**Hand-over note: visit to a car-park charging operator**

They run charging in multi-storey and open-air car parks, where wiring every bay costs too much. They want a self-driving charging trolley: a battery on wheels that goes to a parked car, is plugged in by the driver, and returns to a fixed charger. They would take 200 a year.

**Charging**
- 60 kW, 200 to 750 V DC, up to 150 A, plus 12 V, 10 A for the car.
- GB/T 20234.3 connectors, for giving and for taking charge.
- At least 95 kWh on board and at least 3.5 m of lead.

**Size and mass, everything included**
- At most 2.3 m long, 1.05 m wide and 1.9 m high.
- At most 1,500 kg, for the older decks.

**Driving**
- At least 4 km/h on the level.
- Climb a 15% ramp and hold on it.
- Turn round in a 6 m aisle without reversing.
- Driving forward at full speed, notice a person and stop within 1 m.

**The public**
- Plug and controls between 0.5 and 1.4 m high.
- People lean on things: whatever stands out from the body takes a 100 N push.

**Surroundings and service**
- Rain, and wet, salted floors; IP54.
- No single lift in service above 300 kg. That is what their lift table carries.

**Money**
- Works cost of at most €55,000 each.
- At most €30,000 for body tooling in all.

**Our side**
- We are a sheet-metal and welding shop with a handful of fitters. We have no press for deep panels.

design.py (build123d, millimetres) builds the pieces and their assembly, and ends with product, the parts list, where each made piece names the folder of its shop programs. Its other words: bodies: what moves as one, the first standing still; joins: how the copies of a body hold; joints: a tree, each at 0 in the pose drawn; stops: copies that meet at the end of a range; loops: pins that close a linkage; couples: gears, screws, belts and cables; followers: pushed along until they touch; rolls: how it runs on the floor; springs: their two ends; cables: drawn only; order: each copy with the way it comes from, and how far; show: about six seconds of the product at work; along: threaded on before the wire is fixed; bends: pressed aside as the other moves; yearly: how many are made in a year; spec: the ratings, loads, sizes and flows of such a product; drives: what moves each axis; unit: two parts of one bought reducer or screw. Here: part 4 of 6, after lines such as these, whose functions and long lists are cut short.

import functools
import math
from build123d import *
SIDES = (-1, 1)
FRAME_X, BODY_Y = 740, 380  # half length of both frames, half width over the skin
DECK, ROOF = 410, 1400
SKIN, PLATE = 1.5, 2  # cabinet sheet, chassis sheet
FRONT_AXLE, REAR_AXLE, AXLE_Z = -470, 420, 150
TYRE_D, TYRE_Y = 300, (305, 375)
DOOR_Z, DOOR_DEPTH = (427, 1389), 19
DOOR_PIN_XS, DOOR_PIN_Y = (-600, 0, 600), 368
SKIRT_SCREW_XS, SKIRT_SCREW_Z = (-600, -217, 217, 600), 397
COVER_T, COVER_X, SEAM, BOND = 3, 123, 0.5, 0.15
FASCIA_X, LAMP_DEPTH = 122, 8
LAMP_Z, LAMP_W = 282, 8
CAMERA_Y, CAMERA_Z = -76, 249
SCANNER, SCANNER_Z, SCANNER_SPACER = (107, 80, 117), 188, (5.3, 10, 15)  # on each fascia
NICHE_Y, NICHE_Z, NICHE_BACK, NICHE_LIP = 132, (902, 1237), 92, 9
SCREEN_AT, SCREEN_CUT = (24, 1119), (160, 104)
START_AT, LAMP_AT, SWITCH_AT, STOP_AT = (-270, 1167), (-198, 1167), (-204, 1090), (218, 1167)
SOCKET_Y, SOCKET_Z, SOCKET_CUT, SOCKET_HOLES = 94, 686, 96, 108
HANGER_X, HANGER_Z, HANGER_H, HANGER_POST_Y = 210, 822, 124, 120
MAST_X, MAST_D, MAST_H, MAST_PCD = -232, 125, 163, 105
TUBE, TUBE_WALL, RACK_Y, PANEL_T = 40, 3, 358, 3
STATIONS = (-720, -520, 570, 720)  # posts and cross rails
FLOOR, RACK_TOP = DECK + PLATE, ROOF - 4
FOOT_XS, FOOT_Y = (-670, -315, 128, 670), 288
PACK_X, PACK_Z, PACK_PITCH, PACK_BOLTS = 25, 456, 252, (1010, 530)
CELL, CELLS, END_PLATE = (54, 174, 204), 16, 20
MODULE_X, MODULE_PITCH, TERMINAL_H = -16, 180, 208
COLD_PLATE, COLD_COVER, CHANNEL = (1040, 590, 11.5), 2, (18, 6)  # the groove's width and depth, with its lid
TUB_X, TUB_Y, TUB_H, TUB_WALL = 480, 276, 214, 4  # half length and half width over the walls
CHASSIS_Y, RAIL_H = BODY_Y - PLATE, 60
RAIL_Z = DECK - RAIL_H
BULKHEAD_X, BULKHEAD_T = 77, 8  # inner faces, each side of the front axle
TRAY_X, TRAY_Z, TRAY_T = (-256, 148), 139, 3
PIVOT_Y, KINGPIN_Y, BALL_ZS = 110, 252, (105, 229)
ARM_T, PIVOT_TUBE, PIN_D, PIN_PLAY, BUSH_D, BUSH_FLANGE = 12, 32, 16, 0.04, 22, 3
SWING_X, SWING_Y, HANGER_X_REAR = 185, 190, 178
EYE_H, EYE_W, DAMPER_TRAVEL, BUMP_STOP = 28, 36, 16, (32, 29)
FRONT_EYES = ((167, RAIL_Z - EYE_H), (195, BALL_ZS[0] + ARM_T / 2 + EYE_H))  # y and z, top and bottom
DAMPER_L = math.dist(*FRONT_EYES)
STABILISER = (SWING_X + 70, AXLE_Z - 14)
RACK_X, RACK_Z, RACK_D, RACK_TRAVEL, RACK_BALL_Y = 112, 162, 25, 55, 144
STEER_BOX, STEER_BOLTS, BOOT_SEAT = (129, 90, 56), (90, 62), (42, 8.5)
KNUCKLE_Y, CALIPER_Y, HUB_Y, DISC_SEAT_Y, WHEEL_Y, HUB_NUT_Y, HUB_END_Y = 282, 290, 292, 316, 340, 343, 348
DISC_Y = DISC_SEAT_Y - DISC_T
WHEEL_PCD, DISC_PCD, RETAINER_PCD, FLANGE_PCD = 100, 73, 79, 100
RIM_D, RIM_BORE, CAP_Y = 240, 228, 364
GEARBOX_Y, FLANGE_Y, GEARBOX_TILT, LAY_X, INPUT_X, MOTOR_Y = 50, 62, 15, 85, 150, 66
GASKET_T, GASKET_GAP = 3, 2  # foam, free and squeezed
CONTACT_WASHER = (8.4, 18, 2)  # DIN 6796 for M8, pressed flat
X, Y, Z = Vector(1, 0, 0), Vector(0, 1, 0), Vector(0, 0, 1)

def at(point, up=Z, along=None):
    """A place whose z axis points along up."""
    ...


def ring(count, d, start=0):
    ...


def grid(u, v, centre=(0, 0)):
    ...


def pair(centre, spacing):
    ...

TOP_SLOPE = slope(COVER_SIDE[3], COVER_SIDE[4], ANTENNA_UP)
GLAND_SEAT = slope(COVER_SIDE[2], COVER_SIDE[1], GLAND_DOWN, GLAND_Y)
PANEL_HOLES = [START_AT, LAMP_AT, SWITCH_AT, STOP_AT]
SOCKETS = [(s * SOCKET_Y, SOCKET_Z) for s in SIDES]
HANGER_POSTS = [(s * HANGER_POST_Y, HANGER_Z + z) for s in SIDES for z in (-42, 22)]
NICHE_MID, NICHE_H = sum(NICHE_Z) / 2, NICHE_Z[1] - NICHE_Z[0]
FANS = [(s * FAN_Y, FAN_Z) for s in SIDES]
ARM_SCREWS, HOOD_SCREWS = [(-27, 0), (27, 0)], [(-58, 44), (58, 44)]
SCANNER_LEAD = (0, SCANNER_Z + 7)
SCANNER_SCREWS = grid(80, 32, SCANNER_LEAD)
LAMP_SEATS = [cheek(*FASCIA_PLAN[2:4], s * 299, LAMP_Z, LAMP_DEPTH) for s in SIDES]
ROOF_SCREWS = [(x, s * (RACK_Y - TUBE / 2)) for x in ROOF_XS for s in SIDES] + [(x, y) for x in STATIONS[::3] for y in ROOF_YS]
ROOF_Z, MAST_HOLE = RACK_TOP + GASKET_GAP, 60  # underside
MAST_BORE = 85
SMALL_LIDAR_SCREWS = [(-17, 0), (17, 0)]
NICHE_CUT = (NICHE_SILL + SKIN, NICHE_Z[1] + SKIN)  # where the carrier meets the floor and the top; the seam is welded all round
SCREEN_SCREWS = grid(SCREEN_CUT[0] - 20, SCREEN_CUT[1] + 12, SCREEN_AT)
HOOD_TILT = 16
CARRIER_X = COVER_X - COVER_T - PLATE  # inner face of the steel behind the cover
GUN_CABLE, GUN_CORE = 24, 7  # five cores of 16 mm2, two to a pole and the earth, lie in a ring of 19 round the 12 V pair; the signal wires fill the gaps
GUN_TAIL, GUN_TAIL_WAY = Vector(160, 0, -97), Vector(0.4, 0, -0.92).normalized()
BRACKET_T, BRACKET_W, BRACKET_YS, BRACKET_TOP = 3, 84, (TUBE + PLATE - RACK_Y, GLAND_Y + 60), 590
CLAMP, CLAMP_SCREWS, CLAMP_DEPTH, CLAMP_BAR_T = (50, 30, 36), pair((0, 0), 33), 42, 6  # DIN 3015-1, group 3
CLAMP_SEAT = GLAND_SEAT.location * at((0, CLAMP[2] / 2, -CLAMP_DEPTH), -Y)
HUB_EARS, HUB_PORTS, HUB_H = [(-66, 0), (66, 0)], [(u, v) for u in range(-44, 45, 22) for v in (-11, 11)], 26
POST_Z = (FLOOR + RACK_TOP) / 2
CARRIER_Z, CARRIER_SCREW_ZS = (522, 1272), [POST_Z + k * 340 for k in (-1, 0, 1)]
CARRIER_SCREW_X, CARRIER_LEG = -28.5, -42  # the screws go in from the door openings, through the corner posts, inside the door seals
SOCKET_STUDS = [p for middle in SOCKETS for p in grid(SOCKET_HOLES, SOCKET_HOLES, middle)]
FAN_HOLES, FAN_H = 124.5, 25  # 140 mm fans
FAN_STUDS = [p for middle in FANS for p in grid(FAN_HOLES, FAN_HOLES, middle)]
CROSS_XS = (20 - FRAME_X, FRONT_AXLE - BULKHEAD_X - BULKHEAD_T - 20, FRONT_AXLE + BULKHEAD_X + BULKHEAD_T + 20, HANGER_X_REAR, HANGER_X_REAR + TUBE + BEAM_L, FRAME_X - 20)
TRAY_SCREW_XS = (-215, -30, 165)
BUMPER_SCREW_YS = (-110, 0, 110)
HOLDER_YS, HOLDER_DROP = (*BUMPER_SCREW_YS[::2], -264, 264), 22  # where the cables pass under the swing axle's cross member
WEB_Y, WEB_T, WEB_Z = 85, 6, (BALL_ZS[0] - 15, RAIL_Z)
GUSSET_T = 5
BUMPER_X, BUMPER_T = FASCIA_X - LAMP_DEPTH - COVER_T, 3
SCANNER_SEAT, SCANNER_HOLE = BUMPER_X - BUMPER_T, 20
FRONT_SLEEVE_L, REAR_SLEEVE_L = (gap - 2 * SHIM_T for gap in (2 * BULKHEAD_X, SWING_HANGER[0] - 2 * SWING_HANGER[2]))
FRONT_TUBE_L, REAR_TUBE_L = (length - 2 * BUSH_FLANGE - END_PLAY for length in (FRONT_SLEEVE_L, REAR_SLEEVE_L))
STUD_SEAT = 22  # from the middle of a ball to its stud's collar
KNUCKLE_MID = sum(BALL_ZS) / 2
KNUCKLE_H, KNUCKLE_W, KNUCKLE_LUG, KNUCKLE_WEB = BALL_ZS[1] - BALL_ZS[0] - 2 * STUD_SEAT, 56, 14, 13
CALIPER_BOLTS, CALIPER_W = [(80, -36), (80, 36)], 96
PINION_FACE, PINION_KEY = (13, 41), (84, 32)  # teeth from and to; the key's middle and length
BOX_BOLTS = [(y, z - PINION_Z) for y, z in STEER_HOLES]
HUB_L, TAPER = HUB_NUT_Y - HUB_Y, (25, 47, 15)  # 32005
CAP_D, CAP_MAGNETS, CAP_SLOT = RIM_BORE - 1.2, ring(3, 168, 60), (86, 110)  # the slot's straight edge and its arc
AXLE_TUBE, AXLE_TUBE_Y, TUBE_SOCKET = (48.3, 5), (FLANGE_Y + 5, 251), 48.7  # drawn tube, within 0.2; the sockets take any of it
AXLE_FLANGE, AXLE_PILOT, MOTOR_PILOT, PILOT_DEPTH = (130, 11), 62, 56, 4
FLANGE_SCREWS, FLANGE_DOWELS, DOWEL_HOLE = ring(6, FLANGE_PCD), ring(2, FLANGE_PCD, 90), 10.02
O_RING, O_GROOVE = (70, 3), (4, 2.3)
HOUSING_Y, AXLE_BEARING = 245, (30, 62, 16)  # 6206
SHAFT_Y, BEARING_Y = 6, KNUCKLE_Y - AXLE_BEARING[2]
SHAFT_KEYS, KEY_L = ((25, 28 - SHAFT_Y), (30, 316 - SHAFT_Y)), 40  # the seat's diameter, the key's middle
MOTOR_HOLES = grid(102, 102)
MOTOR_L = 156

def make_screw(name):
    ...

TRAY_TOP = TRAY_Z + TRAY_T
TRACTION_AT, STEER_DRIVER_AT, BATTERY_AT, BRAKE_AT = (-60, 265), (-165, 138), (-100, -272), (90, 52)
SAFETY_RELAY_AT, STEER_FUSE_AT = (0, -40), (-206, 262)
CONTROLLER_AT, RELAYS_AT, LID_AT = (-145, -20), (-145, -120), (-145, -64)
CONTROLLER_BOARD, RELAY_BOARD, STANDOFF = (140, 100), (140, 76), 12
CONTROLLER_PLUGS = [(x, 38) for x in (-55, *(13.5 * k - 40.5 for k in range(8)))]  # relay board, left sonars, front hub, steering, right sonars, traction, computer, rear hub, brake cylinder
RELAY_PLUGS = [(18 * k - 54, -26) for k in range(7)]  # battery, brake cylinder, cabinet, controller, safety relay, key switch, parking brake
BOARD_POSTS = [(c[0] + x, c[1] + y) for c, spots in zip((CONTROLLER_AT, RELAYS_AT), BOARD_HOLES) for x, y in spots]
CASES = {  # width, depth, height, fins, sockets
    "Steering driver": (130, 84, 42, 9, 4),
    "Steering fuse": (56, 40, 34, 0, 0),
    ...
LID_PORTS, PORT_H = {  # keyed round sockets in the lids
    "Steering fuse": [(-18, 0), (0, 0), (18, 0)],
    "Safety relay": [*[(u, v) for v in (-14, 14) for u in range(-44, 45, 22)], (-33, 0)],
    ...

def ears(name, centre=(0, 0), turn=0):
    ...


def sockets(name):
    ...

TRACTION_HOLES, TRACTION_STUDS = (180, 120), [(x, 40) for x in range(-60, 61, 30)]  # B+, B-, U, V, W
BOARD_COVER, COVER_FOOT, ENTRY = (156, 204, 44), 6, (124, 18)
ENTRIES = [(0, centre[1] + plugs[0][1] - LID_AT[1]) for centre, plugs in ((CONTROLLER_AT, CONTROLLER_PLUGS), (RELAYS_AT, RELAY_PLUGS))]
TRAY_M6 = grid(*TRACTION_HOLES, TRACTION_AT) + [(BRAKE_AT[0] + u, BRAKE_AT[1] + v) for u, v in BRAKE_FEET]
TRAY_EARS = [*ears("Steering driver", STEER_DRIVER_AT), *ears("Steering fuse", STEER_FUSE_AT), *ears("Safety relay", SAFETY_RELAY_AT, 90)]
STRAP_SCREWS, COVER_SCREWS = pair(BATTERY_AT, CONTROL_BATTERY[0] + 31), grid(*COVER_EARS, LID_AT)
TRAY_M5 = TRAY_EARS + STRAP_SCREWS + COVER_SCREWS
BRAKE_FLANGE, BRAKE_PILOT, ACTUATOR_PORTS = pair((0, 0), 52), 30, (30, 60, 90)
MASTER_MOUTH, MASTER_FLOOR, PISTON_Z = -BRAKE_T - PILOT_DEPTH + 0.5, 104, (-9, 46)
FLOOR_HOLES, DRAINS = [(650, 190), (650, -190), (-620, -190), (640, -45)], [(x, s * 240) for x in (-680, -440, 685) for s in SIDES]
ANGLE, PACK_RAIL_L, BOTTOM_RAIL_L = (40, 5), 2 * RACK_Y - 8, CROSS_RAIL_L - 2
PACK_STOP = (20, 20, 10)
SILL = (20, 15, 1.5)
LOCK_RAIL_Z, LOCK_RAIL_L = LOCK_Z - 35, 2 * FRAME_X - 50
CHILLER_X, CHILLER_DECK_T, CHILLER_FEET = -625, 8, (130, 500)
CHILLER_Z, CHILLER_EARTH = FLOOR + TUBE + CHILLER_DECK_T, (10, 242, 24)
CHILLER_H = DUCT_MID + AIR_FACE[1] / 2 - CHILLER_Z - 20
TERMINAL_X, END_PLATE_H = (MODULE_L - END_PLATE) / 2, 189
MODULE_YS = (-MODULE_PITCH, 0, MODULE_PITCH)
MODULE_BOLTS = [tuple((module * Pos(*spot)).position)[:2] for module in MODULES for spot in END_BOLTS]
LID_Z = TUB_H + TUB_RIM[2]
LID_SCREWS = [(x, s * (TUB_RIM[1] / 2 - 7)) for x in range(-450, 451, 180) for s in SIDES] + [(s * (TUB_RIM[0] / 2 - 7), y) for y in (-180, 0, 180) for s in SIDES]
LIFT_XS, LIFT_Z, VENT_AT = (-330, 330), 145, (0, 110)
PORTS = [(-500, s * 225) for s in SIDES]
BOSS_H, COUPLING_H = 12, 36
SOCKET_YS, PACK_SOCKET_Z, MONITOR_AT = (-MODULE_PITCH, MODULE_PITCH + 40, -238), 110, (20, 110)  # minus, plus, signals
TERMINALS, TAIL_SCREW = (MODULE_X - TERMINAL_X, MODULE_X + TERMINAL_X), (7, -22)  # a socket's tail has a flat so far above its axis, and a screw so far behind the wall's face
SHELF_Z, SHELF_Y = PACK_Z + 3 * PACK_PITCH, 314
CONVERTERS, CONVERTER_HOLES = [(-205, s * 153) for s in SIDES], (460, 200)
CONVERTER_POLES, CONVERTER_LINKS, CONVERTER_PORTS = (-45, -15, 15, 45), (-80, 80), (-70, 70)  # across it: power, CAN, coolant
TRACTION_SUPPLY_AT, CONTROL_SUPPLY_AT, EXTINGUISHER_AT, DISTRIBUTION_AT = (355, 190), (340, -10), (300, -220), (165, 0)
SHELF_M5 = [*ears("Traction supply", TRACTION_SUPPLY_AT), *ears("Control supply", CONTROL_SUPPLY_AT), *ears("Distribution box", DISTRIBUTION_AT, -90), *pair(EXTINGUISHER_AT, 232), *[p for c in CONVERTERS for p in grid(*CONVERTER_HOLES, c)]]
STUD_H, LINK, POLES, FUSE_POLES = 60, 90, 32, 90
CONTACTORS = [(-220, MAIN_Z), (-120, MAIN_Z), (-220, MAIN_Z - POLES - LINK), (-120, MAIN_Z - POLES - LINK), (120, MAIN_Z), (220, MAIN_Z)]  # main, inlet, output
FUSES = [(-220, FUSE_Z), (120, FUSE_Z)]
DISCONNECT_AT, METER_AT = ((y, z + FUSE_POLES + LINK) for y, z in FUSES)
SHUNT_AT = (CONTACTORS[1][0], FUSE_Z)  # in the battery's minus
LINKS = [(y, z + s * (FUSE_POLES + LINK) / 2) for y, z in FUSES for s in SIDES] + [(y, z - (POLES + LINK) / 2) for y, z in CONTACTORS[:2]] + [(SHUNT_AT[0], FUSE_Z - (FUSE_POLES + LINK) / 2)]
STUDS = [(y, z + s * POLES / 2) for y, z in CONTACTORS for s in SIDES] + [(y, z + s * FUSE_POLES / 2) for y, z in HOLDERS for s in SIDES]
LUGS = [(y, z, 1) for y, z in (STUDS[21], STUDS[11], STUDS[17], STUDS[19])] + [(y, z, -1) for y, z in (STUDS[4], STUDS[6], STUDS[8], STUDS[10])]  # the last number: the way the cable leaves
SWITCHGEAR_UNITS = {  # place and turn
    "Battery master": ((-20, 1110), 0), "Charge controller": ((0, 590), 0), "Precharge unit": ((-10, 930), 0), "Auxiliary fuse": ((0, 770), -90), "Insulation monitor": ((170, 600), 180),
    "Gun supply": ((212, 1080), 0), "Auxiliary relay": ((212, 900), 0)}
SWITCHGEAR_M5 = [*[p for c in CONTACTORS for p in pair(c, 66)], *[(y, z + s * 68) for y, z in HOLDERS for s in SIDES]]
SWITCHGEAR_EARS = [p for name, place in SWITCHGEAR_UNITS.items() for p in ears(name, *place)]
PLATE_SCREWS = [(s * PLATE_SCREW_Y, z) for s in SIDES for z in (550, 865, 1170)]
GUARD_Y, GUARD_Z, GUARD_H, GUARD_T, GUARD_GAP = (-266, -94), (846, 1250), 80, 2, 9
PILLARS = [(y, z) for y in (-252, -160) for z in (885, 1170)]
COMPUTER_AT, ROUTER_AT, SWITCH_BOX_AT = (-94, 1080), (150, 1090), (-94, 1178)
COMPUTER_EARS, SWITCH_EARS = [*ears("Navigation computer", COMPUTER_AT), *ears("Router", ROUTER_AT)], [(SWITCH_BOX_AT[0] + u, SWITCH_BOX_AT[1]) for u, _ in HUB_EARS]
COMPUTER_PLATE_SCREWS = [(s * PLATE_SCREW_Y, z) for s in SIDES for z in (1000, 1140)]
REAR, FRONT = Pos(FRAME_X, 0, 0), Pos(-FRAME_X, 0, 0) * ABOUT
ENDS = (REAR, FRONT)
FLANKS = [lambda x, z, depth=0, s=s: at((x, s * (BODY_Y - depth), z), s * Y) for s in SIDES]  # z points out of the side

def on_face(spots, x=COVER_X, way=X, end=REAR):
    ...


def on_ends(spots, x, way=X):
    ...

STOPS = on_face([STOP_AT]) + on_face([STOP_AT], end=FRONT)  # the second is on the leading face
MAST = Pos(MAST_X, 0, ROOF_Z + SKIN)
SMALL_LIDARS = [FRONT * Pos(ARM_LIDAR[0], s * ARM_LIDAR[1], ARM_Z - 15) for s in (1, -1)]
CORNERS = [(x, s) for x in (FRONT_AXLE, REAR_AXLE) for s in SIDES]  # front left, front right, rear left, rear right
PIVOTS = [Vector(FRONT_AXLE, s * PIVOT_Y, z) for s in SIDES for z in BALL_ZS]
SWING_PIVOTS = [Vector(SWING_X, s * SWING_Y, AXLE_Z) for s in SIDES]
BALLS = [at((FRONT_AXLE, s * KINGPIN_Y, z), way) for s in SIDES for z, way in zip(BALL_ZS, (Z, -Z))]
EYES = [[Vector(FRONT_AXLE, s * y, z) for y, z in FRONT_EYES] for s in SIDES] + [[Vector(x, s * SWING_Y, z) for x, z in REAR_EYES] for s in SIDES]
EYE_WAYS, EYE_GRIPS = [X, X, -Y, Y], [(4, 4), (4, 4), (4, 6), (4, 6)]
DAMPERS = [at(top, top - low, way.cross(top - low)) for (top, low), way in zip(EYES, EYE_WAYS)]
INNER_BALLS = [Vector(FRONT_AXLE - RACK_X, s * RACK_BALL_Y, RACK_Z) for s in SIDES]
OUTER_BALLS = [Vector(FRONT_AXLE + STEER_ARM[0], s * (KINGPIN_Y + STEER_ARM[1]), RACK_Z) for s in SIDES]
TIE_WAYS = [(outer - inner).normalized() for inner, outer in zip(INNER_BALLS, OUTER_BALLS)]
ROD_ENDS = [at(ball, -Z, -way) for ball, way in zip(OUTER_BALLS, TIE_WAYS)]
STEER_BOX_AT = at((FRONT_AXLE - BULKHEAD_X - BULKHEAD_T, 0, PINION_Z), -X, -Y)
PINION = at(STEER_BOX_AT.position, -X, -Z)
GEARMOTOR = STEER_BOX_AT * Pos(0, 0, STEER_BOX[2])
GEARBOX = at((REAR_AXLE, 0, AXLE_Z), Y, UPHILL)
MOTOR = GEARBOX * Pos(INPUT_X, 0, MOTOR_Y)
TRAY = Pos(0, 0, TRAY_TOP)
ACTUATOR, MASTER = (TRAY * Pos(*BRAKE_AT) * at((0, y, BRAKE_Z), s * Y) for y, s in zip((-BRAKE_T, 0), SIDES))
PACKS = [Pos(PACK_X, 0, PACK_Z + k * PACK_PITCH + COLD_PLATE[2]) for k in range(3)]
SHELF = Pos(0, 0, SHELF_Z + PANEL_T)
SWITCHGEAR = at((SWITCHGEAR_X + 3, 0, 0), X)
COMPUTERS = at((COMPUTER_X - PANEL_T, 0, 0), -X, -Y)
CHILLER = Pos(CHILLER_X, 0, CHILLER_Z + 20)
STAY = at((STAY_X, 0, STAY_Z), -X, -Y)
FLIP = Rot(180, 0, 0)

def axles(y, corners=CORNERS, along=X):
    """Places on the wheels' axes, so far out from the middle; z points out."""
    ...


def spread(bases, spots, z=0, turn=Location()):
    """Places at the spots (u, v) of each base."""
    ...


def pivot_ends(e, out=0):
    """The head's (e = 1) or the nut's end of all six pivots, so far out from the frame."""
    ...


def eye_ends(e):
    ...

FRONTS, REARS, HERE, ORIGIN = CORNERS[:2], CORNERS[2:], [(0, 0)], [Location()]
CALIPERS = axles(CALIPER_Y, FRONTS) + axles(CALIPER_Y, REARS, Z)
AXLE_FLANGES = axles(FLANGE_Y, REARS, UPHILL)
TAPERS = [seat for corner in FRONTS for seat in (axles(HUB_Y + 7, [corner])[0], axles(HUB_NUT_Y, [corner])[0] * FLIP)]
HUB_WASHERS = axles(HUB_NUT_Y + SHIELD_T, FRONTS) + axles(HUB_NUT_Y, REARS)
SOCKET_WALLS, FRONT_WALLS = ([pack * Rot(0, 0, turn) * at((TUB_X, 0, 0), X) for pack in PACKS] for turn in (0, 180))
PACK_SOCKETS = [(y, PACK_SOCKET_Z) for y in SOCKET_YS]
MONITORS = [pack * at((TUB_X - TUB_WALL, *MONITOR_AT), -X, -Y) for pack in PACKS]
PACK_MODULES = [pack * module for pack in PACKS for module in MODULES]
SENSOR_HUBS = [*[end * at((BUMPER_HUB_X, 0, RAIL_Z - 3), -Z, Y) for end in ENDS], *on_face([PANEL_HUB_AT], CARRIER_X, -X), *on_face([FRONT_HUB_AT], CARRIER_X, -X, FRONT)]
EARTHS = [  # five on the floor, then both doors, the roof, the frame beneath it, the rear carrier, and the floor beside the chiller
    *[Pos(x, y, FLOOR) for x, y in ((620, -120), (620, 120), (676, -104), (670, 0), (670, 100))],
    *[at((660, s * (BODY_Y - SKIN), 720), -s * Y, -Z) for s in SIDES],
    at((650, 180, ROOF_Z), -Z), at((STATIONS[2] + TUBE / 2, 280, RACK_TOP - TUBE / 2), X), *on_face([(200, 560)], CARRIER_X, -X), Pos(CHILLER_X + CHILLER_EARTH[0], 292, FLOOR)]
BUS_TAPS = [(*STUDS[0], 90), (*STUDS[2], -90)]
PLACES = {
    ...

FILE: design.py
    "Bumper camera": [end * at((FASCIA_X - LAMP_DEPTH, CAMERA_Y, CAMERA_Z), X) for end in ENDS],
    "Safety scanner": on_ends([(0, SCANNER_Z)], SCANNER_SEAT + SCANNER_SPACER[2]),
    "Scanner plate": on_ends(HERE, SCANNER_SEAT),
    "Scanner grommet": on_ends([SCANNER_LEAD], SCANNER_SEAT),
    "Scanner spacer": on_ends(SCANNER_SCREWS, SCANNER_SEAT),
    "Lamp bar": [end * Pos(0, 0, LAMP_Z) for end in ENDS],
    "Corner lamp": [end * seat.location for end in ENDS for seat in LAMP_SEATS],
    "Screen frame": on_face([(0, NICHE_MID)]),
    "Frame lamp": on_face([(0, NICHE_MID)], COVER_X + 5),
    "Screen niche": [REAR],
    "Niche cheek": [REAR * at(((COVER_X + NICHE_BACK - 30) / 2, s * NICHE_Y, sum(NICHE_CUT) / 2), s * Y, Z) for s in SIDES],
    "Sun hood": [REAR * Pos(COVER_X - 2, 0, NICHE_Z[1]) * Rot(0, HOOD_TILT, 0)],
    "Touchscreen": on_face([SCREEN_AT], NICHE_BACK),
    "Screen glass": on_face([SCREEN_AT], NICHE_BACK + 7.5),
    "Start button": on_face([START_AT]),
    "Ready lamp": on_face([LAMP_AT]),
    "Key switch": on_face([SWITCH_AT]),
    "Stop button": STOPS,
    "Stop ring": STOPS,
    "Button nut": on_face(PANEL_HOLES, CARRIER_X, -X) + on_face([STOP_AT], CARRIER_X, -X, FRONT),

    "Charge inlet": on_face(SOCKETS[:1], CARRIER_X),
    "Gun holster": on_face(SOCKETS[1:], CARRIER_X),
    "Charging gun": [REAR * Pos(COVER_X, SOCKET_Y, SOCKET_Z)],
    "Gun latch": [REAR * Pos(COVER_X, SOCKET_Y, SOCKET_Z)],
    "Cable gland": [REAR * GLAND_SEAT.location],
    "Gland nut": [REAR * GLAND_SEAT.offset(-COVER_T - BRACKET_T - 6).location],
    "Gland bracket": [REAR],
    "Clamp bar": [REAR * CLAMP_SEAT],
    "Cable clamp": [REAR * CLAMP_SEAT],
    "Hanger plate": on_face([(0, HANGER_Z)], HANGER_X),
    "Hanger saddle": on_face([(0, HANGER_Z)], HANGER_X - PLATE),
    "Hanger post": on_face(HANGER_POSTS, CARRIER_X + PLATE),
    "Sensor hub": SENSOR_HUBS,
    "Carrier stud": on_face(SOCKET_STUDS, CARRIER_X + PLATE, -X) + spread(SENSOR_HUBS[2:], HUB_EARS, -PLATE),
    "Fan stud": on_face(FAN_STUDS, CARRIER_X + PLATE, -X, FRONT),
    "Stud nut": on_face(SOCKET_STUDS, CARRIER_X - 6, -X) + spread(SENSOR_HUBS[2:], HUB_EARS, 4),
    "Fan nut": on_face(FAN_STUDS, CARRIER_X - FAN_H, -X, FRONT),
    "Roof grommet": [MAST * Pos(0, 0, -SKIN)],
    "Door pin": [at((x, s * DOOR_PIN_Y, DOOR_Z[0] + SKIN), -Z) for s in SIDES for x in DOOR_PIN_XS],
    "Mast set screw": [MAST * at((0, MAST_BORE / 2 - 0.05 + 20, MAST_H - 12), Y)],
    # Chassis frame
    "Side rail": [Pos(0, s * (CHASSIS_Y - TUBE / 2), DECK - RAIL_H / 2) for s in SIDES],
    "Cross member": [at((x, 0, DECK - RAIL_H / 2), Z, Y) for x in CROSS_XS],
    "Spring beam": [Pos(x, s * y, DECK - RAIL_H / 2) for x, y in ((FRONT_AXLE, FRONT_EYES[0][0]), (sum(CROSS_XS[3:5]) / 2, SWING_Y)) for s in SIDES],
    "Bulkhead": [at((FRONT_AXLE + s * BULKHEAD_X, 0, 0), s * X, s * Y) for s in SIDES],
    "Bulkhead web": [at((FRONT_AXLE, s * WEB_Y, 0), -Y) for s in SIDES],
    "Swing gusset": [at((0, s * SWING_Y + e * (TUBE + GUSSET_T) / 2, 0), -Y) for s in SIDES for e in SIDES],
    "Cable holder": [Pos(HANGER_X_REAR, y, RAIL_Z) for y in HOLDER_YS],
    "Deck lug": [at((x, s * FOOT_Y, DECK), Z, s * X) for s in SIDES for x in FOOT_XS],
    "Damper bracket": [*[at(top + Z * EYE_H, -Z, Z.cross(way)) for (top, _), way in zip(EYES, EYE_WAYS)], *[at(low - Z * EYE_H, Z, Y) for _, low in EYES[:2]]],
    "Swing hanger": [Pos(HANGER_X_REAR - 24, s * SWING_Y, AXLE_Z) * Rot(0, 0, -90) for s in SIDES],
    "Wheel liner": [at((x, s * (CHASSIS_Y - TUBE / 2), RAIL_Z), Z, s * X) for x, s in CORNERS],
    "Bumper carrier": ENDS,
    # Suspension
    "Lower wishbone": [at(p, Z, X * math.copysign(1, p.Y)) for p in PIVOTS[::2]],
    "Upper wishbone": [at(p, Z, X * math.copysign(1, p.Y)) for p in PIVOTS[1::2]],
    "Wishbone tube": [at(p, X) for p in PIVOTS],
    "Swing tube": [at(p, Y) for p in SWING_PIVOTS],
    "Pivot bush": [at(p + X * e * FRONT_TUBE_L / 2, e * X) for p in PIVOTS for e in SIDES] + [at(p + Y * e * REAR_TUBE_L / 2, e * Y) for p in SWING_PIVOTS for e in SIDES],
    "Wishbone sleeve": [at(p, X) for p in PIVOTS],
    "Swing sleeve": [at(p, Y * math.copysign(1, p.Y)) for p in SWING_PIVOTS],
    "Pivot shim": [at(p + X * e * FRONT_SLEEVE_L / 2, e * X) for p in PIVOTS for e in SIDES] + [at(p + Y * e * REAR_SLEEVE_L / 2, e * Y) for p in SWING_PIVOTS for e in SIDES],
    "Pivot washer": pivot_ends(-1),
    "Pivot nut": pivot_ends(-1, 2),
    "Ball socket": BALLS,
    "Ball stud": BALLS,
    "Ball nut": spread(BALLS, HERE, STUD_SEAT + KNUCKLE_LUG) + spread(ROD_ENDS, HERE, STUD_SEAT + ARM_T),
    "Damper body": DAMPERS,
    "Damper rod": DAMPERS,
    "Coil spring": spread(DAMPERS, HERE, 30 - DAMPER_L),
    "Bump stop": spread(DAMPERS, HERE, 30 - DAMPER_L),
    "Damper nut": eye_ends(-1),
    # Steering
    "Knuckle": [at((FRONT_AXLE, s * KINGPIN_Y, KNUCKLE_MID), Z, s * X) for s in SIDES],
    "Steering arm": [at((FRONT_AXLE, s * KINGPIN_Y, RACK_Z - STUD_SEAT - ARM_T * (s > 0)), s * Z) for s in SIDES],
    "Front caliper plate": axles(KNUCKLE_Y, FRONTS),
    "Steering housing": [STEER_BOX_AT],
    "Steering rack": [at((FRONT_AXLE - RACK_X, 0, RACK_Z), Y, Z)],
    "Rack bush": [at((FRONT_AXLE - RACK_X, s * STEER_BOX[0] / 2, RACK_Z), s * Y) for s in SIDES],
    "Rack bellows": [at((FRONT_AXLE - RACK_X, s * (STEER_BOX[0] / 2 - 8), RACK_Z), s * Y) for s in SIDES],
    "Bellows clamp": [at((FRONT_AXLE - RACK_X, s * (STEER_BOX[0] / 2 - 7.5), RACK_Z), s * Y, Z) for s in SIDES],
    "Steering pinion": [PINION],
    "Pinion key": [PINION * Pos(5.5, 0, PINION_KEY[0])],
    "Tail bearing inner": [PINION * Pos(0, 0, 3)],
    "Tail bearing outer": [PINION * Pos(0, 0, 3)],
    "Pinion bearing inner": [PINION * Pos(0, 0, 44)],
    "Pinion bearing outer": [PINION * Pos(0, 0, 44)],
    "Steering gearmotor": [GEARMOTOR],
    "Worm wheel": [PINION * Pos(0, 0, STEER_BOX[2])],
    "Steering encoder": [GEARMOTOR * Pos(0, 0, 74)],
    "Inner joint": [at(ball, s * Y) for ball, s in zip(INNER_BALLS, SIDES)],
    "Tie rod": [at(ball, way) for ball, way in zip(INNER_BALLS, TIE_WAYS)],
    "Tie rod nut": [at(ball - way * 46, -way) for ball, way in zip(OUTER_BALLS, TIE_WAYS)],
    "Tie rod end": ROD_ENDS,
    "Tie rod stud": ROD_ENDS,
    # Wheel ends
    "Front hub": axles(HUB_Y, FRONTS),
    "Rear hub": axles(KNUCKLE_Y, REARS),
    "Taper cone": TAPERS,
    "Taper cup": TAPERS,
    "Cone spacer": spread(TAPERS[::2], HERE, TAPER[2]),
    "Hub seal": axles(HUB_Y, FRONTS),
    "Hub shield": axles(HUB_NUT_Y, FRONTS),
    "Hub washer": HUB_WASHERS,
    "Hub nut": spread(HUB_WASHERS, HERE, 3),
    "Brake disc": axles(DISC_Y),
    "Brake caliper": CALIPERS,
    "Tyre": axles(TYRE_Y[0]),
    "Rim": axles(TYRE_Y[0]),
    "Wheel disc": axles(WHEEL_Y),
    "Wheel cap": spread(axles(CAP_Y), HERE, 0, FLIP),
    "Cap magnet": spread(axles(WHEEL_Y + 8), CAP_MAGNETS),
    # Rear axle
    "Axle tube": axles(AXLE_TUBE_Y[0], REARS),
    "Axle flange": AXLE_FLANGES,
    "Flange dowel": spread(AXLE_FLANGES, FLANGE_DOWELS, -10),
    "Flange seal": spread(AXLE_FLANGES, HERE, O_RING[1] / 2 - O_GROOVE[1]),
    "Bearing housing": axles(HOUSING_Y, REARS),
    "Rear caliper plate": axles(KNUCKLE_Y, REARS, Z),
    "Trailing arm": [at(p + Y * (e * (EYE_W / 2 + 3) + 3), -Y) for p in SWING_PIVOTS for e in SIDES],
    "Arm spacer": [at((STABILISER[0], s * SWING_Y, STABILISER[1]), Y) for s in SIDES],
    "Stabiliser bar": [at((STABILISER[0], 0, STABILISER[1]), Y)],
    "Half shaft": axles(SHAFT_Y, REARS),
    "Shaft key": [shaft * Pos(d / 2 - 4, 0, middle) for shaft in axles(SHAFT_Y, REARS) for d, middle in SHAFT_KEYS],
    "Axle bearing inner": axles(BEARING_Y, REARS),
    "Axle bearing outer": axles(BEARING_Y, REARS),
    "Axle seal": axles(HOUSING_Y + 11, REARS),
    "Gearbox case": [GEARBOX],
    "Differential": [GEARBOX],
    "Side gear": axles(0, REARS),
    "Lay shaft": [GEARBOX * Pos(LAY_X, 0)],
    "Input shaft": [GEARBOX * Pos(INPUT_X, 0)],
    "Traction stator": [MOTOR],
    "Traction rotor": [MOTOR],
    "Parking brake": [MOTOR * Pos(0, 0, MOTOR_L)],
    "Motor encoder": [MOTOR * Pos(0, 0, MOTOR_L + 38)],
    # Electrical tray
    "Electrical tray": ORIGIN,
    "Traction controller": spread([TRAY], [TRACTION_AT]),
    "Steering driver": spread([TRAY], [STEER_DRIVER_AT]),
    "Steering fuse": spread([TRAY], [STEER_FUSE_AT]),
    "Safety relay": spread([TRAY], [SAFETY_RELAY_AT], 0, Rot(0, 0, 90)),
    "Standoff": spread(ORIGIN, BOARD_POSTS, TRAY_Z),
    "Chassis controller": spread(ORIGIN, [CONTROLLER_AT], TRAY_Z + STANDOFF),
    "Stop relay board": spread(ORIGIN, [RELAYS_AT], TRAY_Z + STANDOFF),
    "Board cover": spread([TRAY], [LID_AT]),
    "Board gasket": spread([TRAY], [LID_AT]),
    "Cable entry": spread([TRAY * Pos(*LID_AT)], ENTRIES, BOARD_COVER[2]),
    "Control battery": spread([TRAY], [BATTERY_AT]),
    "Battery strap": spread([TRAY], [BATTERY_AT]),
    "Brake bracket": spread([TRAY], [BRAKE_AT]),
    "Brake actuator": [ACTUATOR],
    "Brake rod": [ACTUATOR],
    "Master cylinder": [MASTER],
    "Master piston": [MASTER],
    "Master spring": [MASTER * Pos(0, 0, PISTON_Z[1])],
    # Cabinet frame
    "Cabinet floor": [Pos(0, 0, DECK)],
    "Floor grommet": spread(ORIGIN, FLOOR_HOLES, DECK),
    "Drain plug": spread(ORIGIN, DRAINS, DECK),
    "Base rail": [Pos(0, s * (RACK_Y - TUBE / 2), FLOOR + TUBE / 2) for s in SIDES],
    "Top rail": [Pos(0, s * (RACK_Y - TUBE / 2), RACK_TOP - TUBE / 2) for s in SIDES],
    "Rail cap": [at((e * FRAME_X, s * (RACK_Y - TUBE / 2), z), e * X) for e in SIDES for s in SIDES for z in (FLOOR + TUBE / 2, RACK_TOP - TUBE / 2)],
    "Cross rail": [at((x, 0, FLOOR + TUBE / 2), e * X, Y) for x, e in zip(STATIONS, SIDES * 2)] + [at((x, 0, RACK_TOP - TUBE / 2), e * X, Y) for x, e in zip(STATIONS[1:3], (1, -1))],
    "End rail": [at((x, 0, RACK_TOP - TUBE / 2), Z, Y) for x in STATIONS[::3]],
    "Corner post": [at((x, s * (RACK_Y - TUBE / 2), POST_Z), -s * Y, e * s * Z) for x, e in zip(STATIONS[::3], SIDES) for s in SIDES],
    "Plate lug": [plate * Pos(u, v, -PANEL_T) * Rot(0, 0, 180 * (u < 0)) for plate, spots in ((SWITCHGEAR, PLATE_SCREWS), (COMPUTERS, COMPUTER_PLATE_SCREWS)) for u, v in spots],
    "Rack post": [at((x, s * (RACK_Y - TUBE / 2), POST_Z), X * math.copysign(1, x), Z) for x in STATIONS[1:3] for s in SIDES],
    "Bottom pack rail": [at((x + e * TUBE / 2, 0, PACK_Z), e * Y, e * X) for x, e in zip(STATIONS[1:3], (1, -1))],
    "Pack rail": [at((x + e * TUBE / 2, 0, PACK_Z + k * PACK_PITCH), e * Y, e * X) for x, e in zip(STATIONS[1:3], (1, -1)) for k in (1, 2, 3)],
    "Pack stop": spread(PACKS, pair((0, (COLD_PLATE[1] + PACK_STOP[1]) / 2), COLD_PLATE[0] - 46), -COLD_PLATE[2]),
    "Foot plate": [Pos(x, s * FOOT_Y, FLOOR) for s in SIDES for x in FOOT_XS],
    "Door sill": [Pos(0, s * DOOR_PIN_Y, FLOOR + SILL[1] / 2) for s in SIDES],
    "Lock rail": [at((0, s * (RACK_Y + SILL[1] / 2), LOCK_RAIL_Z), Y) for s in SIDES],
    # Cooling
    "Chiller deck": [Pos(CHILLER_X, 0, CHILLER_Z - CHILLER_DECK_T)],
    "Chiller stay": [STAY],
    "Rubber mount": [*spread([CHILLER], grid(*CHILLER_FEET), -20), STAY],
    "Chiller": [CHILLER],
    "Coolant tank": [CHILLER * Pos(-65, 100, CHILLER_H)],
    "Coolant pump": [CHILLER * Pos(-85, -120, CHILLER_H)],
    "Exhaust fan": on_face(FANS, CARRIER_X, -X, FRONT),
    # Packs
    "Cold plate": PACKS,
    "Channel cover": spread(PACKS, HERE, -COLD_PLATE[2]),
    "Hose boss": spread(PACKS, PORTS),
    "Hose coupling": spread(PACKS, PORTS, BOSS_H),
    "Battery module": PACK_MODULES,
    "Cell links": spread(PACK_MODULES, HERE, CELL[2]),
    "Module busbar": spread(PACKS, [(x, s * MODULE_PITCH / 2) for x, s in zip(TERMINALS, SIDES)], TERMINAL_H),
    "Minus busbar": PACKS,
    "Plus busbar": PACKS,
    "Busbar liner": PACKS,
    "Pack side wall": [pack * at((0, s * TUB_Y, 0), s * Y, -s * X) for pack in PACKS for s in SIDES],
    "Pack front wall": FRONT_WALLS,
    "Pack socket wall": SOCKET_WALLS,
    "Pack rim": spread(PACKS, HERE, TUB_H),
    "Lifting lug": [pack * at((x, s * TUB_Y, LIFT_Z), X, s * Y) for pack in PACKS for s in SIDES for x in LIFT_XS],
    "Pack gasket": spread(PACKS, HERE, LID_Z),
    "Pack lid": spread(PACKS, HERE, LID_Z + SKIN, FLIP),
    "Vent valve": spread(FRONT_WALLS, [VENT_AT]),
    "Vent nut": spread(FRONT_WALLS, [VENT_AT], -TUB_WALL, FLIP),
    "Cell monitor": MONITORS,
    "Monitor stud": spread(MONITORS, ears("Cell monitor"), -TUB_WALL),
    "Monitor nut": spread(MONITORS, ears("Cell monitor"), 3),
    "Power socket": spread(SOCKET_WALLS, PACK_SOCKETS[:2]),
    "Signal socket": spread(SOCKET_WALLS, PACK_SOCKETS[2:]),
    "Socket nut": spread(SOCKET_WALLS, PACK_SOCKETS, -TUB_WALL, FLIP),
    "Power plug": [wall * Pos(*spot) * Rot(0, 0, turn) for wall in SOCKET_WALLS for spot, turn in zip(PACK_SOCKETS, (0, 180))],
    "Signal plug": spread(SOCKET_WALLS, PACK_SOCKETS[2:], 0, Rot(0, 0, 90)),
    # Converters, switchgear and computers
    "Converter shelf": [Pos(0, 0, SHELF_Z)],
    "Power converter": spread([SHELF], CONVERTERS),
    "Traction supply": spread([SHELF], [TRACTION_SUPPLY_AT]),
    "Control supply": spread([SHELF], [CONTROL_SUPPLY_AT]),
    "Distribution box": spread([SHELF], [DISTRIBUTION_AT], 0, Rot(0, 0, -90)),
    "Extinguisher": spread([SHELF], [EXTINGUISHER_AT]),
    "Switchgear plate": [SWITCHGEAR * Pos(0, 0, -3)],
    "Contactor": spread([SWITCHGEAR], CONTACTORS),
    "Fuse": spread([SWITCHGEAR], FUSES),
    "Service disconnect": spread([SWITCHGEAR], [DISCONNECT_AT]),
    "Energy meter": spread([SWITCHGEAR], [METER_AT]),
    "Battery shunt": spread([SWITCHGEAR], [SHUNT_AT]),
    "Link busbar": spread([SWITCHGEAR], LINKS, STUD_H),
    "Cable lug": [SWITCHGEAR * Pos(y, z, STUD_H) * Rot(0, 0, 90 - 90 * way) for y, z, way in LUGS] + [SWITCHGEAR * Pos(y, z, STUD_H + 3) * Rot(0, 0, turn) for y, z, turn in BUS_TAPS],
    **{name: spread([SWITCHGEAR], [spot], 0, Rot(0, 0, turn)) for name, (spot, turn) in SWITCHGEAR_UNITS.items()},
    "Guard pillar": spread([SWITCHGEAR], PILLARS),
    "Switchgear guard": [SWITCHGEAR],
    "Computer plate": [COMPUTERS * Pos(0, 0, -PANEL_T)],
    "Navigation computer": spread([COMPUTERS], [COMPUTER_AT]),
    "Router": spread([COMPUTERS], [ROUTER_AT]),
    "Network switch": spread([COMPUTERS], [SWITCH_BOX_AT]),
}

WASHER_T = CONTACT_WASHER[2]
UNDER = [(x, s * (CHASSIS_Y - TUBE / 2)) for x in TRAY_SCREW_XS for s in SIDES]
SCREWS = {  # every screw without a lock nut goes in with thread locker
    "Skirt screw": ("ISO7380 M6x16", [flank(x, SKIRT_SCREW_Z) for flank in FLANKS for x in SKIRT_SCREW_XS]),
    "Roof screw": ("ISO7380 M5x16", spread(ORIGIN, ROOF_SCREWS, ROOF_Z + SKIN)),
    "Mast screw": ("ISO4762 M6x16", spread([MAST], ring(4, MAST_PCD, 45), -SKIN - PLATE, FLIP)),
    "Carrier screw": ("ISO4762 M5x10", [end * at((CARRIER_SCREW_X, s * (RACK_Y - TUBE + TUBE_WALL), z), s * Y) for end in ENDS for s in SIDES for z in CARRIER_SCREW_ZS]),
    "Bumper screw": ("ISO4762 M6x16", spread(ENDS, [(-20, y) for y in BUMPER_SCREW_YS], RAIL_Z - 3, FLIP)),
    "Arm screw": ("TAPPING 4.2x19", spread(PLACES["Arm backing"], ARM_SCREWS, 0, FLIP)),
    "Hood screw": ("TAPPING 4.2x13", spread([REAR * TOP_SLOPE.location], HOOD_SCREWS, -COVER_T, FLIP)),
    "Scanner screw": ("ISO4762 M5x25", on_ends(SCANNER_SCREWS, SCANNER_SEAT - BUMPER_T, -X)),
    "Clamp screw": ("ISO4762 M6x45", spread(PLACES["Cable clamp"], CLAMP_SCREWS, CLAMP[2])),
    "Lidar screw": ("ISO4762 M4x16", spread(SMALL_LIDARS, SMALL_LIDAR_SCREWS, 9)),
    "Screen screw": ("ISO7380 M4x6", on_face(SCREEN_SCREWS, NICHE_BACK - SKIN, -X)),
    "Hanger screw": ("ISO4762 M8x16", on_face(HANGER_POSTS, CARRIER_X, -X)),
    "Hub screw": ("ISO7380 M5x10", spread(SENSOR_HUBS[:2], HUB_EARS, 4)),
    "Liner screw": ("ISO7380 M6x16", spread(PLACES["Wheel liner"], pair((0, 0), 90), -SKIN, FLIP)),
    "Wishbone bolt": ("ISO4762 M10x190", pivot_ends(1)[:4]),
    "Swing bolt": ("ISO4762 M10x100", pivot_ends(1)[4:]),
    "Damper bolt": ("ISO4017 M12x65", eye_ends(1)),
    "Steering bolt": ("ISO4762 M8x75", spread([STEER_BOX_AT], BOX_BOLTS, -BULKHEAD_T, FLIP)),
    "Disc screw": ("ISO4762 M6x12", spread(axles(DISC_Y), ring(4, DISC_PCD), 0, FLIP)),
    "Caliper screw": ("ISO4762 M8x20", spread(CALIPERS, CALIPER_BOLTS, KNUCKLE_Y - CALIPER_Y, FLIP)),
    "Wheel bolt": ("ISO4017 M12x20", spread(axles(WHEEL_Y + 8), ring(4, WHEEL_PCD, 45))),
    "Flange screw": ("ISO4017 M10x30", spread(AXLE_FLANGES, FLANGE_SCREWS, AXLE_FLANGE[1])),
    "Retainer screw": ("ISO4762 M8x20", spread(axles(CALIPER_Y, REARS), ring(4, RETAINER_PCD, 45))),
    "Stabiliser bolt": ("ISO4017 M12x65", [at((STABILISER[0], s * (SWING_Y + EYE_W / 2 + 6), STABILISER[1]), s * Y) for s in SIDES]),
    "Motor screw": ("ISO4762 M8x20", spread([MOTOR], MOTOR_HOLES, 10)),
    "Tray screw": ("ISO4762 M6x16", spread(ORIGIN, UNDER, RAIL_Z - TRAY_T, FLIP)),
    "Controller screw": ("ISO4762 M6x16", spread([TRAY], TRAY_M6, 8)),
    "Driver screw": ("ISO7380 M5x10", spread([TRAY], TRAY_EARS, 3) + spread([TRAY], STRAP_SCREWS, SKIN)),
    "Cover screw": ("ISO7380 M5x12", spread([TRAY], COVER_SCREWS, COVER_FOOT)),
    "Board screw": ("ISO7380 M3x6", spread(ORIGIN, BOARD_POSTS, TRAY_Z + STANDOFF + 1.6)),
    "Cylinder screw": ("ISO4762 M6x35", spread([MASTER], BRAKE_FLANGE, 14)),
    "Cabinet bolt": ("ISO4017 M12x25", spread(PLACES["Foot plate"], HERE, 8)),
    "Chiller screw": ("ISO4762 M8x12", spread(PLACES["Rubber mount"], HERE, 23)),
    "Module bolt": ("ISO4762 M8x200", spread(PACKS, MODULE_BOLTS, END_PLATE_H)),
    "Terminal screw": ("ISO4017 M8x16", spread(PACKS, [(x, y) for x in TERMINALS for y in MODULE_YS], TERMINAL_H + 3 + WASHER_T)),
    "Pole screw": ("ISO4017 M8x16", spread(PACKS, [(TUB_X + TAIL_SCREW[1], y) for y in SOCKET_YS[:2]], PACK_SOCKET_Z + TAIL_SCREW[0] + 3 + WASHER_T)),
    "Lid screw": ("ISO7380 M5x10", spread(PACKS, LID_SCREWS, LID_Z + SKIN)),
    "Pack bolt": ("ISO4017 M10x25", spread(PACKS, grid(*PACK_BOLTS))),
    "Shelf bolt": ("ISO4017 M10x16", spread([SHELF], grid(*PACK_BOLTS, (PACK_X, 0)))),
    "Converter screw": ("ISO7380 M5x10", spread([SHELF], SHELF_M5, 3)),
    "Plate screw": ("ISO7380 M5x12", spread([SWITCHGEAR], PLATE_SCREWS) + spread([COMPUTERS], COMPUTER_PLATE_SCREWS)),
    "Switchgear screw": ("ISO7380 M5x10", spread([SWITCHGEAR], SWITCHGEAR_M5, 5) + spread([SWITCHGEAR], SWITCHGEAR_EARS, 3)),
    "Stud screw": ("ISO4017 M8x16", [SWITCHGEAR * Pos(*stud, STUD_H + 3 + WASHER_T + 3 * (k in (0, 2))) for k, stud in enumerate(STUDS)]),
    "Guard screw": ("ISO7380 M5x10", spread([SWITCHGEAR], PILLARS, GUARD_H + GUARD_T)),
    "Computer screw": ("ISO7380 M5x10", spread([COMPUTERS], COMPUTER_EARS, 3) + spread([COMPUTERS], SWITCH_EARS, 4)),
}
PLACES.update({name: places for name, (_, places) in SCREWS.items()})


def under(screw, grip, turn=Location()):
    """The places so far beneath the heads of those screws."""
    return spread(PLACES[screw], HERE, -grip, turn)


PLACES.update({
    "Rail nut": under("Skirt screw", PLATE) + under("Liner screw", SKIN) + under("Tray screw", TRAY_T),
    "Bumper nut": under("Bumper screw", 3),
    "Leg nut": under("Carrier screw", TUBE_WALL + PLATE, FLIP),
    "Roof nut": under("Roof screw", SKIN + GASKET_GAP),
    "Pack nut": under("Pack bolt", COLD_PLATE[2] + ANGLE[1], FLIP) + under("Shelf bolt", PANEL_T + ANGLE[1], FLIP),
    "Carrier nut": under("Hub screw", 7, FLIP),
    "Tray nut": spread([TRAY], TRAY_M5, -TRAY_T, FLIP),
    "Controller nut": spread([TRAY], TRAY_M6, -TRAY_T, FLIP),
    "Shelf nut": spread([SHELF], SHELF_M5, -PANEL_T, FLIP),
    "Switchgear nut": spread([SWITCHGEAR], SWITCHGEAR_M5 + SWITCHGEAR_EARS + PILLARS, -PANEL_T, FLIP),
    "Computer nut": spread([COMPUTERS], COMPUTER_EARS + SWITCH_EARS, -PANEL_T, FLIP),
    "Stud washer": under("Stud screw", WASHER_T),
    "Terminal washer": under("Terminal screw", WASHER_T),
    "Pole washer": under("Pole screw", WASHER_T),
    "Terminal cap": under("Stud screw", WASHER_T),
    "Module cap": under("Terminal screw", WASHER_T),
})


def placed(name, piece):
    return [place * piece for place in PLACES[name]]


def screws(name):
    return placed(name, make_screw(SCREWS[name][0]))



POWER, LEAD, RED, EARTH = "#f06a10 rubber", "black rubber", "#c0281e rubber", "#8fb82a rubber"

COIL_PITCH, CORE = GUN_CABLE + 1, 10.5  # a core of 35 mm2 measures 10.5 across, one of 50 mm2 13


def through(body, point, way):
    return [body, [round(c, 2) for c in point], [round(c, 4) for c in way.normalized()]]


def cable(d, finish, *corners, radius=0):
    """Runs straight between its corners and bends round each; a body's name among them carries those that follow."""
    body, marks = "frame", []
    for corner in corners:
        if isinstance(corner, str):
            body = corner
        else:
            marks.append((body, Vector(corner)))
    points = [through(*marks[0], marks[1][1] - marks[0][1])]
    for k, ((_, a), (body, b), (_, c)) in enumerate(zip(marks, marks[1:], marks[2:])):
        room = min((b - a).length * (0.98 if k == 0 else 0.495), (c - b).length * (0.98 if k == len(marks) - 3 else 0.495))
        back = min((radius or 3.3 * d) * math.tan(math.radians((b - a).get_angle(c - b)) / 2), room)
        points += [through(body, b - (b - a).normalized() * back, b - a), through(body, b + (c - b).normalized() * back, c - b)]
    return {"d": d, "finish": finish, "through": [*points, through(*marks[-1], marks[-1][1] - marks[-2][1])]}


def leaves(place, point=(0, 0, 0), way=Z, far=30):
    """A terminal on a placed piece, and the first corner of its cable."""
    return [(place * Pos(Vector(point) + way * step)).position for step in (0, far)]


def reaches(*terminal, **words):
    return leaves(*terminal, **words)[::-1]


def plug(name, k, far=30, copy=0):
    return leaves(PLACES[name][copy], sockets(name)[k], -Y, far)


def lid(name, k, far=30):
    return leaves(PLACES[name][0], (*LID_PORTS[name][k], CASES[name][2] + PORT_H), far=far)


def network(k, far):
    return leaves(PLACES["Network switch"][0], (*HUB_PORTS[k], HUB_H), far=far)


def cylinder(k, far=30):
    return leaves(ACTUATOR, (0, 31 + PORT_H, ACTUATOR_PORTS[k]), Y, far)


def converter(k, y, far, x=232):
    return leaves(PLACES["Power converter"][k], (x, y, 50), X, far)


def coolant(k, j, far):
    return leaves(PLACES["Power converter"][k], (-246, CONVERTER_PORTS[j], 44), -X, far)


def tap(k, side, far, high=STUD_H - 3):
    """A thin lead's ring terminal on a stud of the switchgear."""
    return leaves(SWITCHGEAR, (STUDS[k][0] + side * (8 if k < 2 * len(CONTACTORS) else 13), STUDS[k][1], high), side * X, far)


def port(hub, k, far=30):
    return leaves(SENSOR_HUBS[hub], (*HUB_PORTS[k], HUB_H), far=far)


def lug(k, far=46):
    return leaves(PLACES["Cable lug"][k], (0, 38, 6.5), Y, far)


def pole(k, far=46):
    return leaves(PLACES["Power plug"][k], (42, 0, 34), X, far)


def header(board, k, z):
    spot = (CONTROLLER_PLUGS, RELAY_PLUGS)[board][k]
    return leaves(PLACES[("Chassis controller", "Stop relay board")[board]][0], (*spot, 10), far=z - TRAY_Z - STANDOFF - 10)


def stud(k, z):
    return leaves(PLACES["Traction controller"][0], (*TRACTION_STUDS[k], 68), far=z - TRAY_TOP - 68)


def held(y, start=130, end=230):
    """Through one of the cable holders."""
    return [(x, y, RAIL_Z - HOLDER_DROP) for x in (start, end)]


def earth(k, far=24):
    return leaves(EARTHS[k], (0, 0, 12), far=far)


CABLE_END = -CLAMP_DEPTH - CLAMP[1] / 2 - 2  # where the gun cable's sheath ends, behind its clamp
GUN_CORES = [*ring(5, 12, 90), (0, 0), (0, -9)]  # minus, minus, earth, plus, plus, 12 V, signals


def core(k, far):
    return leaves(PLACES["Cable gland"][0], (*GUN_CORES[k], CABLE_END), -Z, far)


def gun_cable():
    """From its clamp through the gland, twice round the saddle, and up to the gun."""
    gland, gun = PLACES["Cable gland"][0], PLACES["Charging gun"][0]
    over = [(238, 720), (221, HANGER_Z - 34), (202, HANGER_Z + 20), (150, HANGER_Z + 53), (0, HANGER_Z + 69)]
    spots = [*leaves(gland, (0, 0, CABLE_END), far=40 - CABLE_END), (872, -160, 362), (884, -20, 300), (886, 140, 322), (884, 250, 450)]
    for k, (left, low) in enumerate(((-218, 322), (-212, 366))):
        x = FRAME_X + COVER_X + 26 + k * COIL_PITCH
        spots += [(x, 262, 600), *[(x, y, z) for y, z in over], *[(x, -y, z) for y, z in over[-2:0:-1]], (x, -226, 700), (x + 4, left, 540), (x + 18, -136, low + 60), (x + 24, 10, low)]
        spots += [(x + 24, 170, low + 30), (x + 24, 268, 470)] if k == 0 else [(1000, 96, low + 30), (1040, 104, 470)]
    spots = [Vector(p) for p in (*spots, *reaches(gun, GUN_TAIL, GUN_TAIL_WAY, 30))]
    ways = [spots[1] - spots[0]] * 2 + [(c - b).normalized() + (b - a).normalized() for a, b, c in zip(spots[1:-3], spots[2:], spots[3:])] + [spots[-1] - spots[-2]] * 2
    return {"d": GUN_CABLE, "finish": LEAD, "through": [through("gun" if k > len(spots) - 4 else "frame", p, w) for k, (p, w) in enumerate(zip(spots, ways))]}


BOX, INLET, COMPUTER, CONTROLLER, ROUTER = PLACES["Distribution box"][0], PLACES["Charge inlet"][0], "Navigation computer", "Charge controller", "Router"
BOX_TOPS = [leaves(BOX, (u, 0, CASES["Distribution box"][2]), far=48) for u in (45, 15, -15, -45)]
LOFT, RISER, TRUNK_Y = BOX_TOPS[0][1].Z, STATIONS[2], TUB_Y + 21  # the height over the converters, the gap behind the packs, the gap beside them
PACK_ZS = [pack.position.Z for pack in PACKS]
PLUG_ZS = [z + PACK_SOCKET_Z for z in PACK_ZS]

HIGH_VOLTAGE = [
    gun_cable(),
    *[cable(13, POWER, *pole(2 * k + 1, 60), (RISER, 30, PLUG_ZS[k] + 60), (RISER, 10, PLUG_ZS[k + 1] - 60), *pole(2 * k + 2, 80)[::-1]) for k in (0, 1)],
    cable(13, POWER, *pole(0), (RISER, -100, 680), (RISER, -110, 1246), (660, -120, 1246), lug(0)[0]),
    cable(13, POWER, *pole(5, 70), (RISER, 70, 1170), (RISER, 70, 1280), (660, -220, 1280), lug(2)[0]),
    *[cable(13, POWER, *top, (*tuple(lug(k)[1])[:2], LOFT), *(lug(k)[::-1] if k > 7 else lug(k)[:1])) for top, k in zip(BOX_TOPS, (8, 9, 3, 1))],
    # Each converter has four cores: plus and minus in, plus and minus out
    *[cable(CORE, POWER, *converter(k, y, 22), *plug("Distribution box", 7 - 4 * k - j, 22)[::-1]) for k in (0, 1) for j, y in enumerate(CONVERTER_POLES)],
    cable(8, POWER, leaves(BOX, (-61, CASES["Distribution box"][1] / 2, 32))[0], *plug("Traction supply", 0, 36)[::-1]),
    cable(8, POWER, *leaves(BOX, (80, -20, CASES["Distribution box"][2]), far=40), (-680, -30, 1325), leaves(CHILLER, (-55, -30, CHILLER_H))[0]),
    cable(6, POWER, *leaves(BOX, (-90, 20, CASES["Distribution box"][2]), far=64), (600, 100, 1345), (680, 192, 1345), *lid("Gun supply", 0, 35)[::-1]),
    *[cable(13, POWER, *leaves(INLET, (u, 0, -70), -Z, 46), (742, lug(k)[0].Y, 536), *lug(k, 48)[::-1]) for k, u in ((4, -15), (5, 15))],
    *[cable(GUN_CORE, POWER, *core(k, far), (x, lug(j)[0].Y + side, z), *[p + Y * side for p in lug(j, 706 - z)[::-1]]) for k, j, far, x, z, side in ((3, 6, 26, 762, 522, -3.5), (4, 6, 26, 764, 532, 3.5), (0, 7, 38, 760, 548, -3.5), (1, 7, 50, 752, 562, 3.5))],
    cable(4, POWER, *tap(11, -1, 44), (656, 168, 1000), *reaches(PLACES["Energy meter"][0], (30, -30, 63), -Y, 24)),  # the meter senses the other pole
    *[cable(4, POWER, *plug("Precharge unit", k, 40 + 14 * k), (678 + 8 * k, -76, 850 - 20 * k), (678 + 8 * k, -156, 830 - 20 * k), *tap(1 - k, 1, 40 - 10 * k)[::-1]) for k in (0, 1)],
    # From the battery's side of the main contactors, through two small fuses, to the 24 V charger and the battery master's sensing
    cable(4, POWER, *tap(12, 1, 40, 45), (632, -160, 818), (632, -84, 818), *plug("Auxiliary fuse", 1, 40)[::-1]),
    cable(4, POWER, *leaves(SWITCHGEAR, (STUDS[20][0], STUDS[20][1] - 13, 20), -Y, 24), (612, -62, 830), *plug("Auxiliary fuse", 0, 24)[::-1]),
    cable(6, POWER, *lid("Auxiliary fuse", 0, 76), (717, -60, 1266), (600, -140, 1262), (308, -140, 1256), *plug("Control supply", 0, 40)[::-1]),
    cable(5, POWER, *lid("Auxiliary fuse", 1, 44), *lid("Battery master", 2, 48)[::-1]),
    *[cable(4, POWER, *plug("Insulation monitor", k, 24), (650, 186 - 32 * k, 700), *tap(10 - 2 * k, SIDES[k], 24)[::-1]) for k in (0, 1)],
]
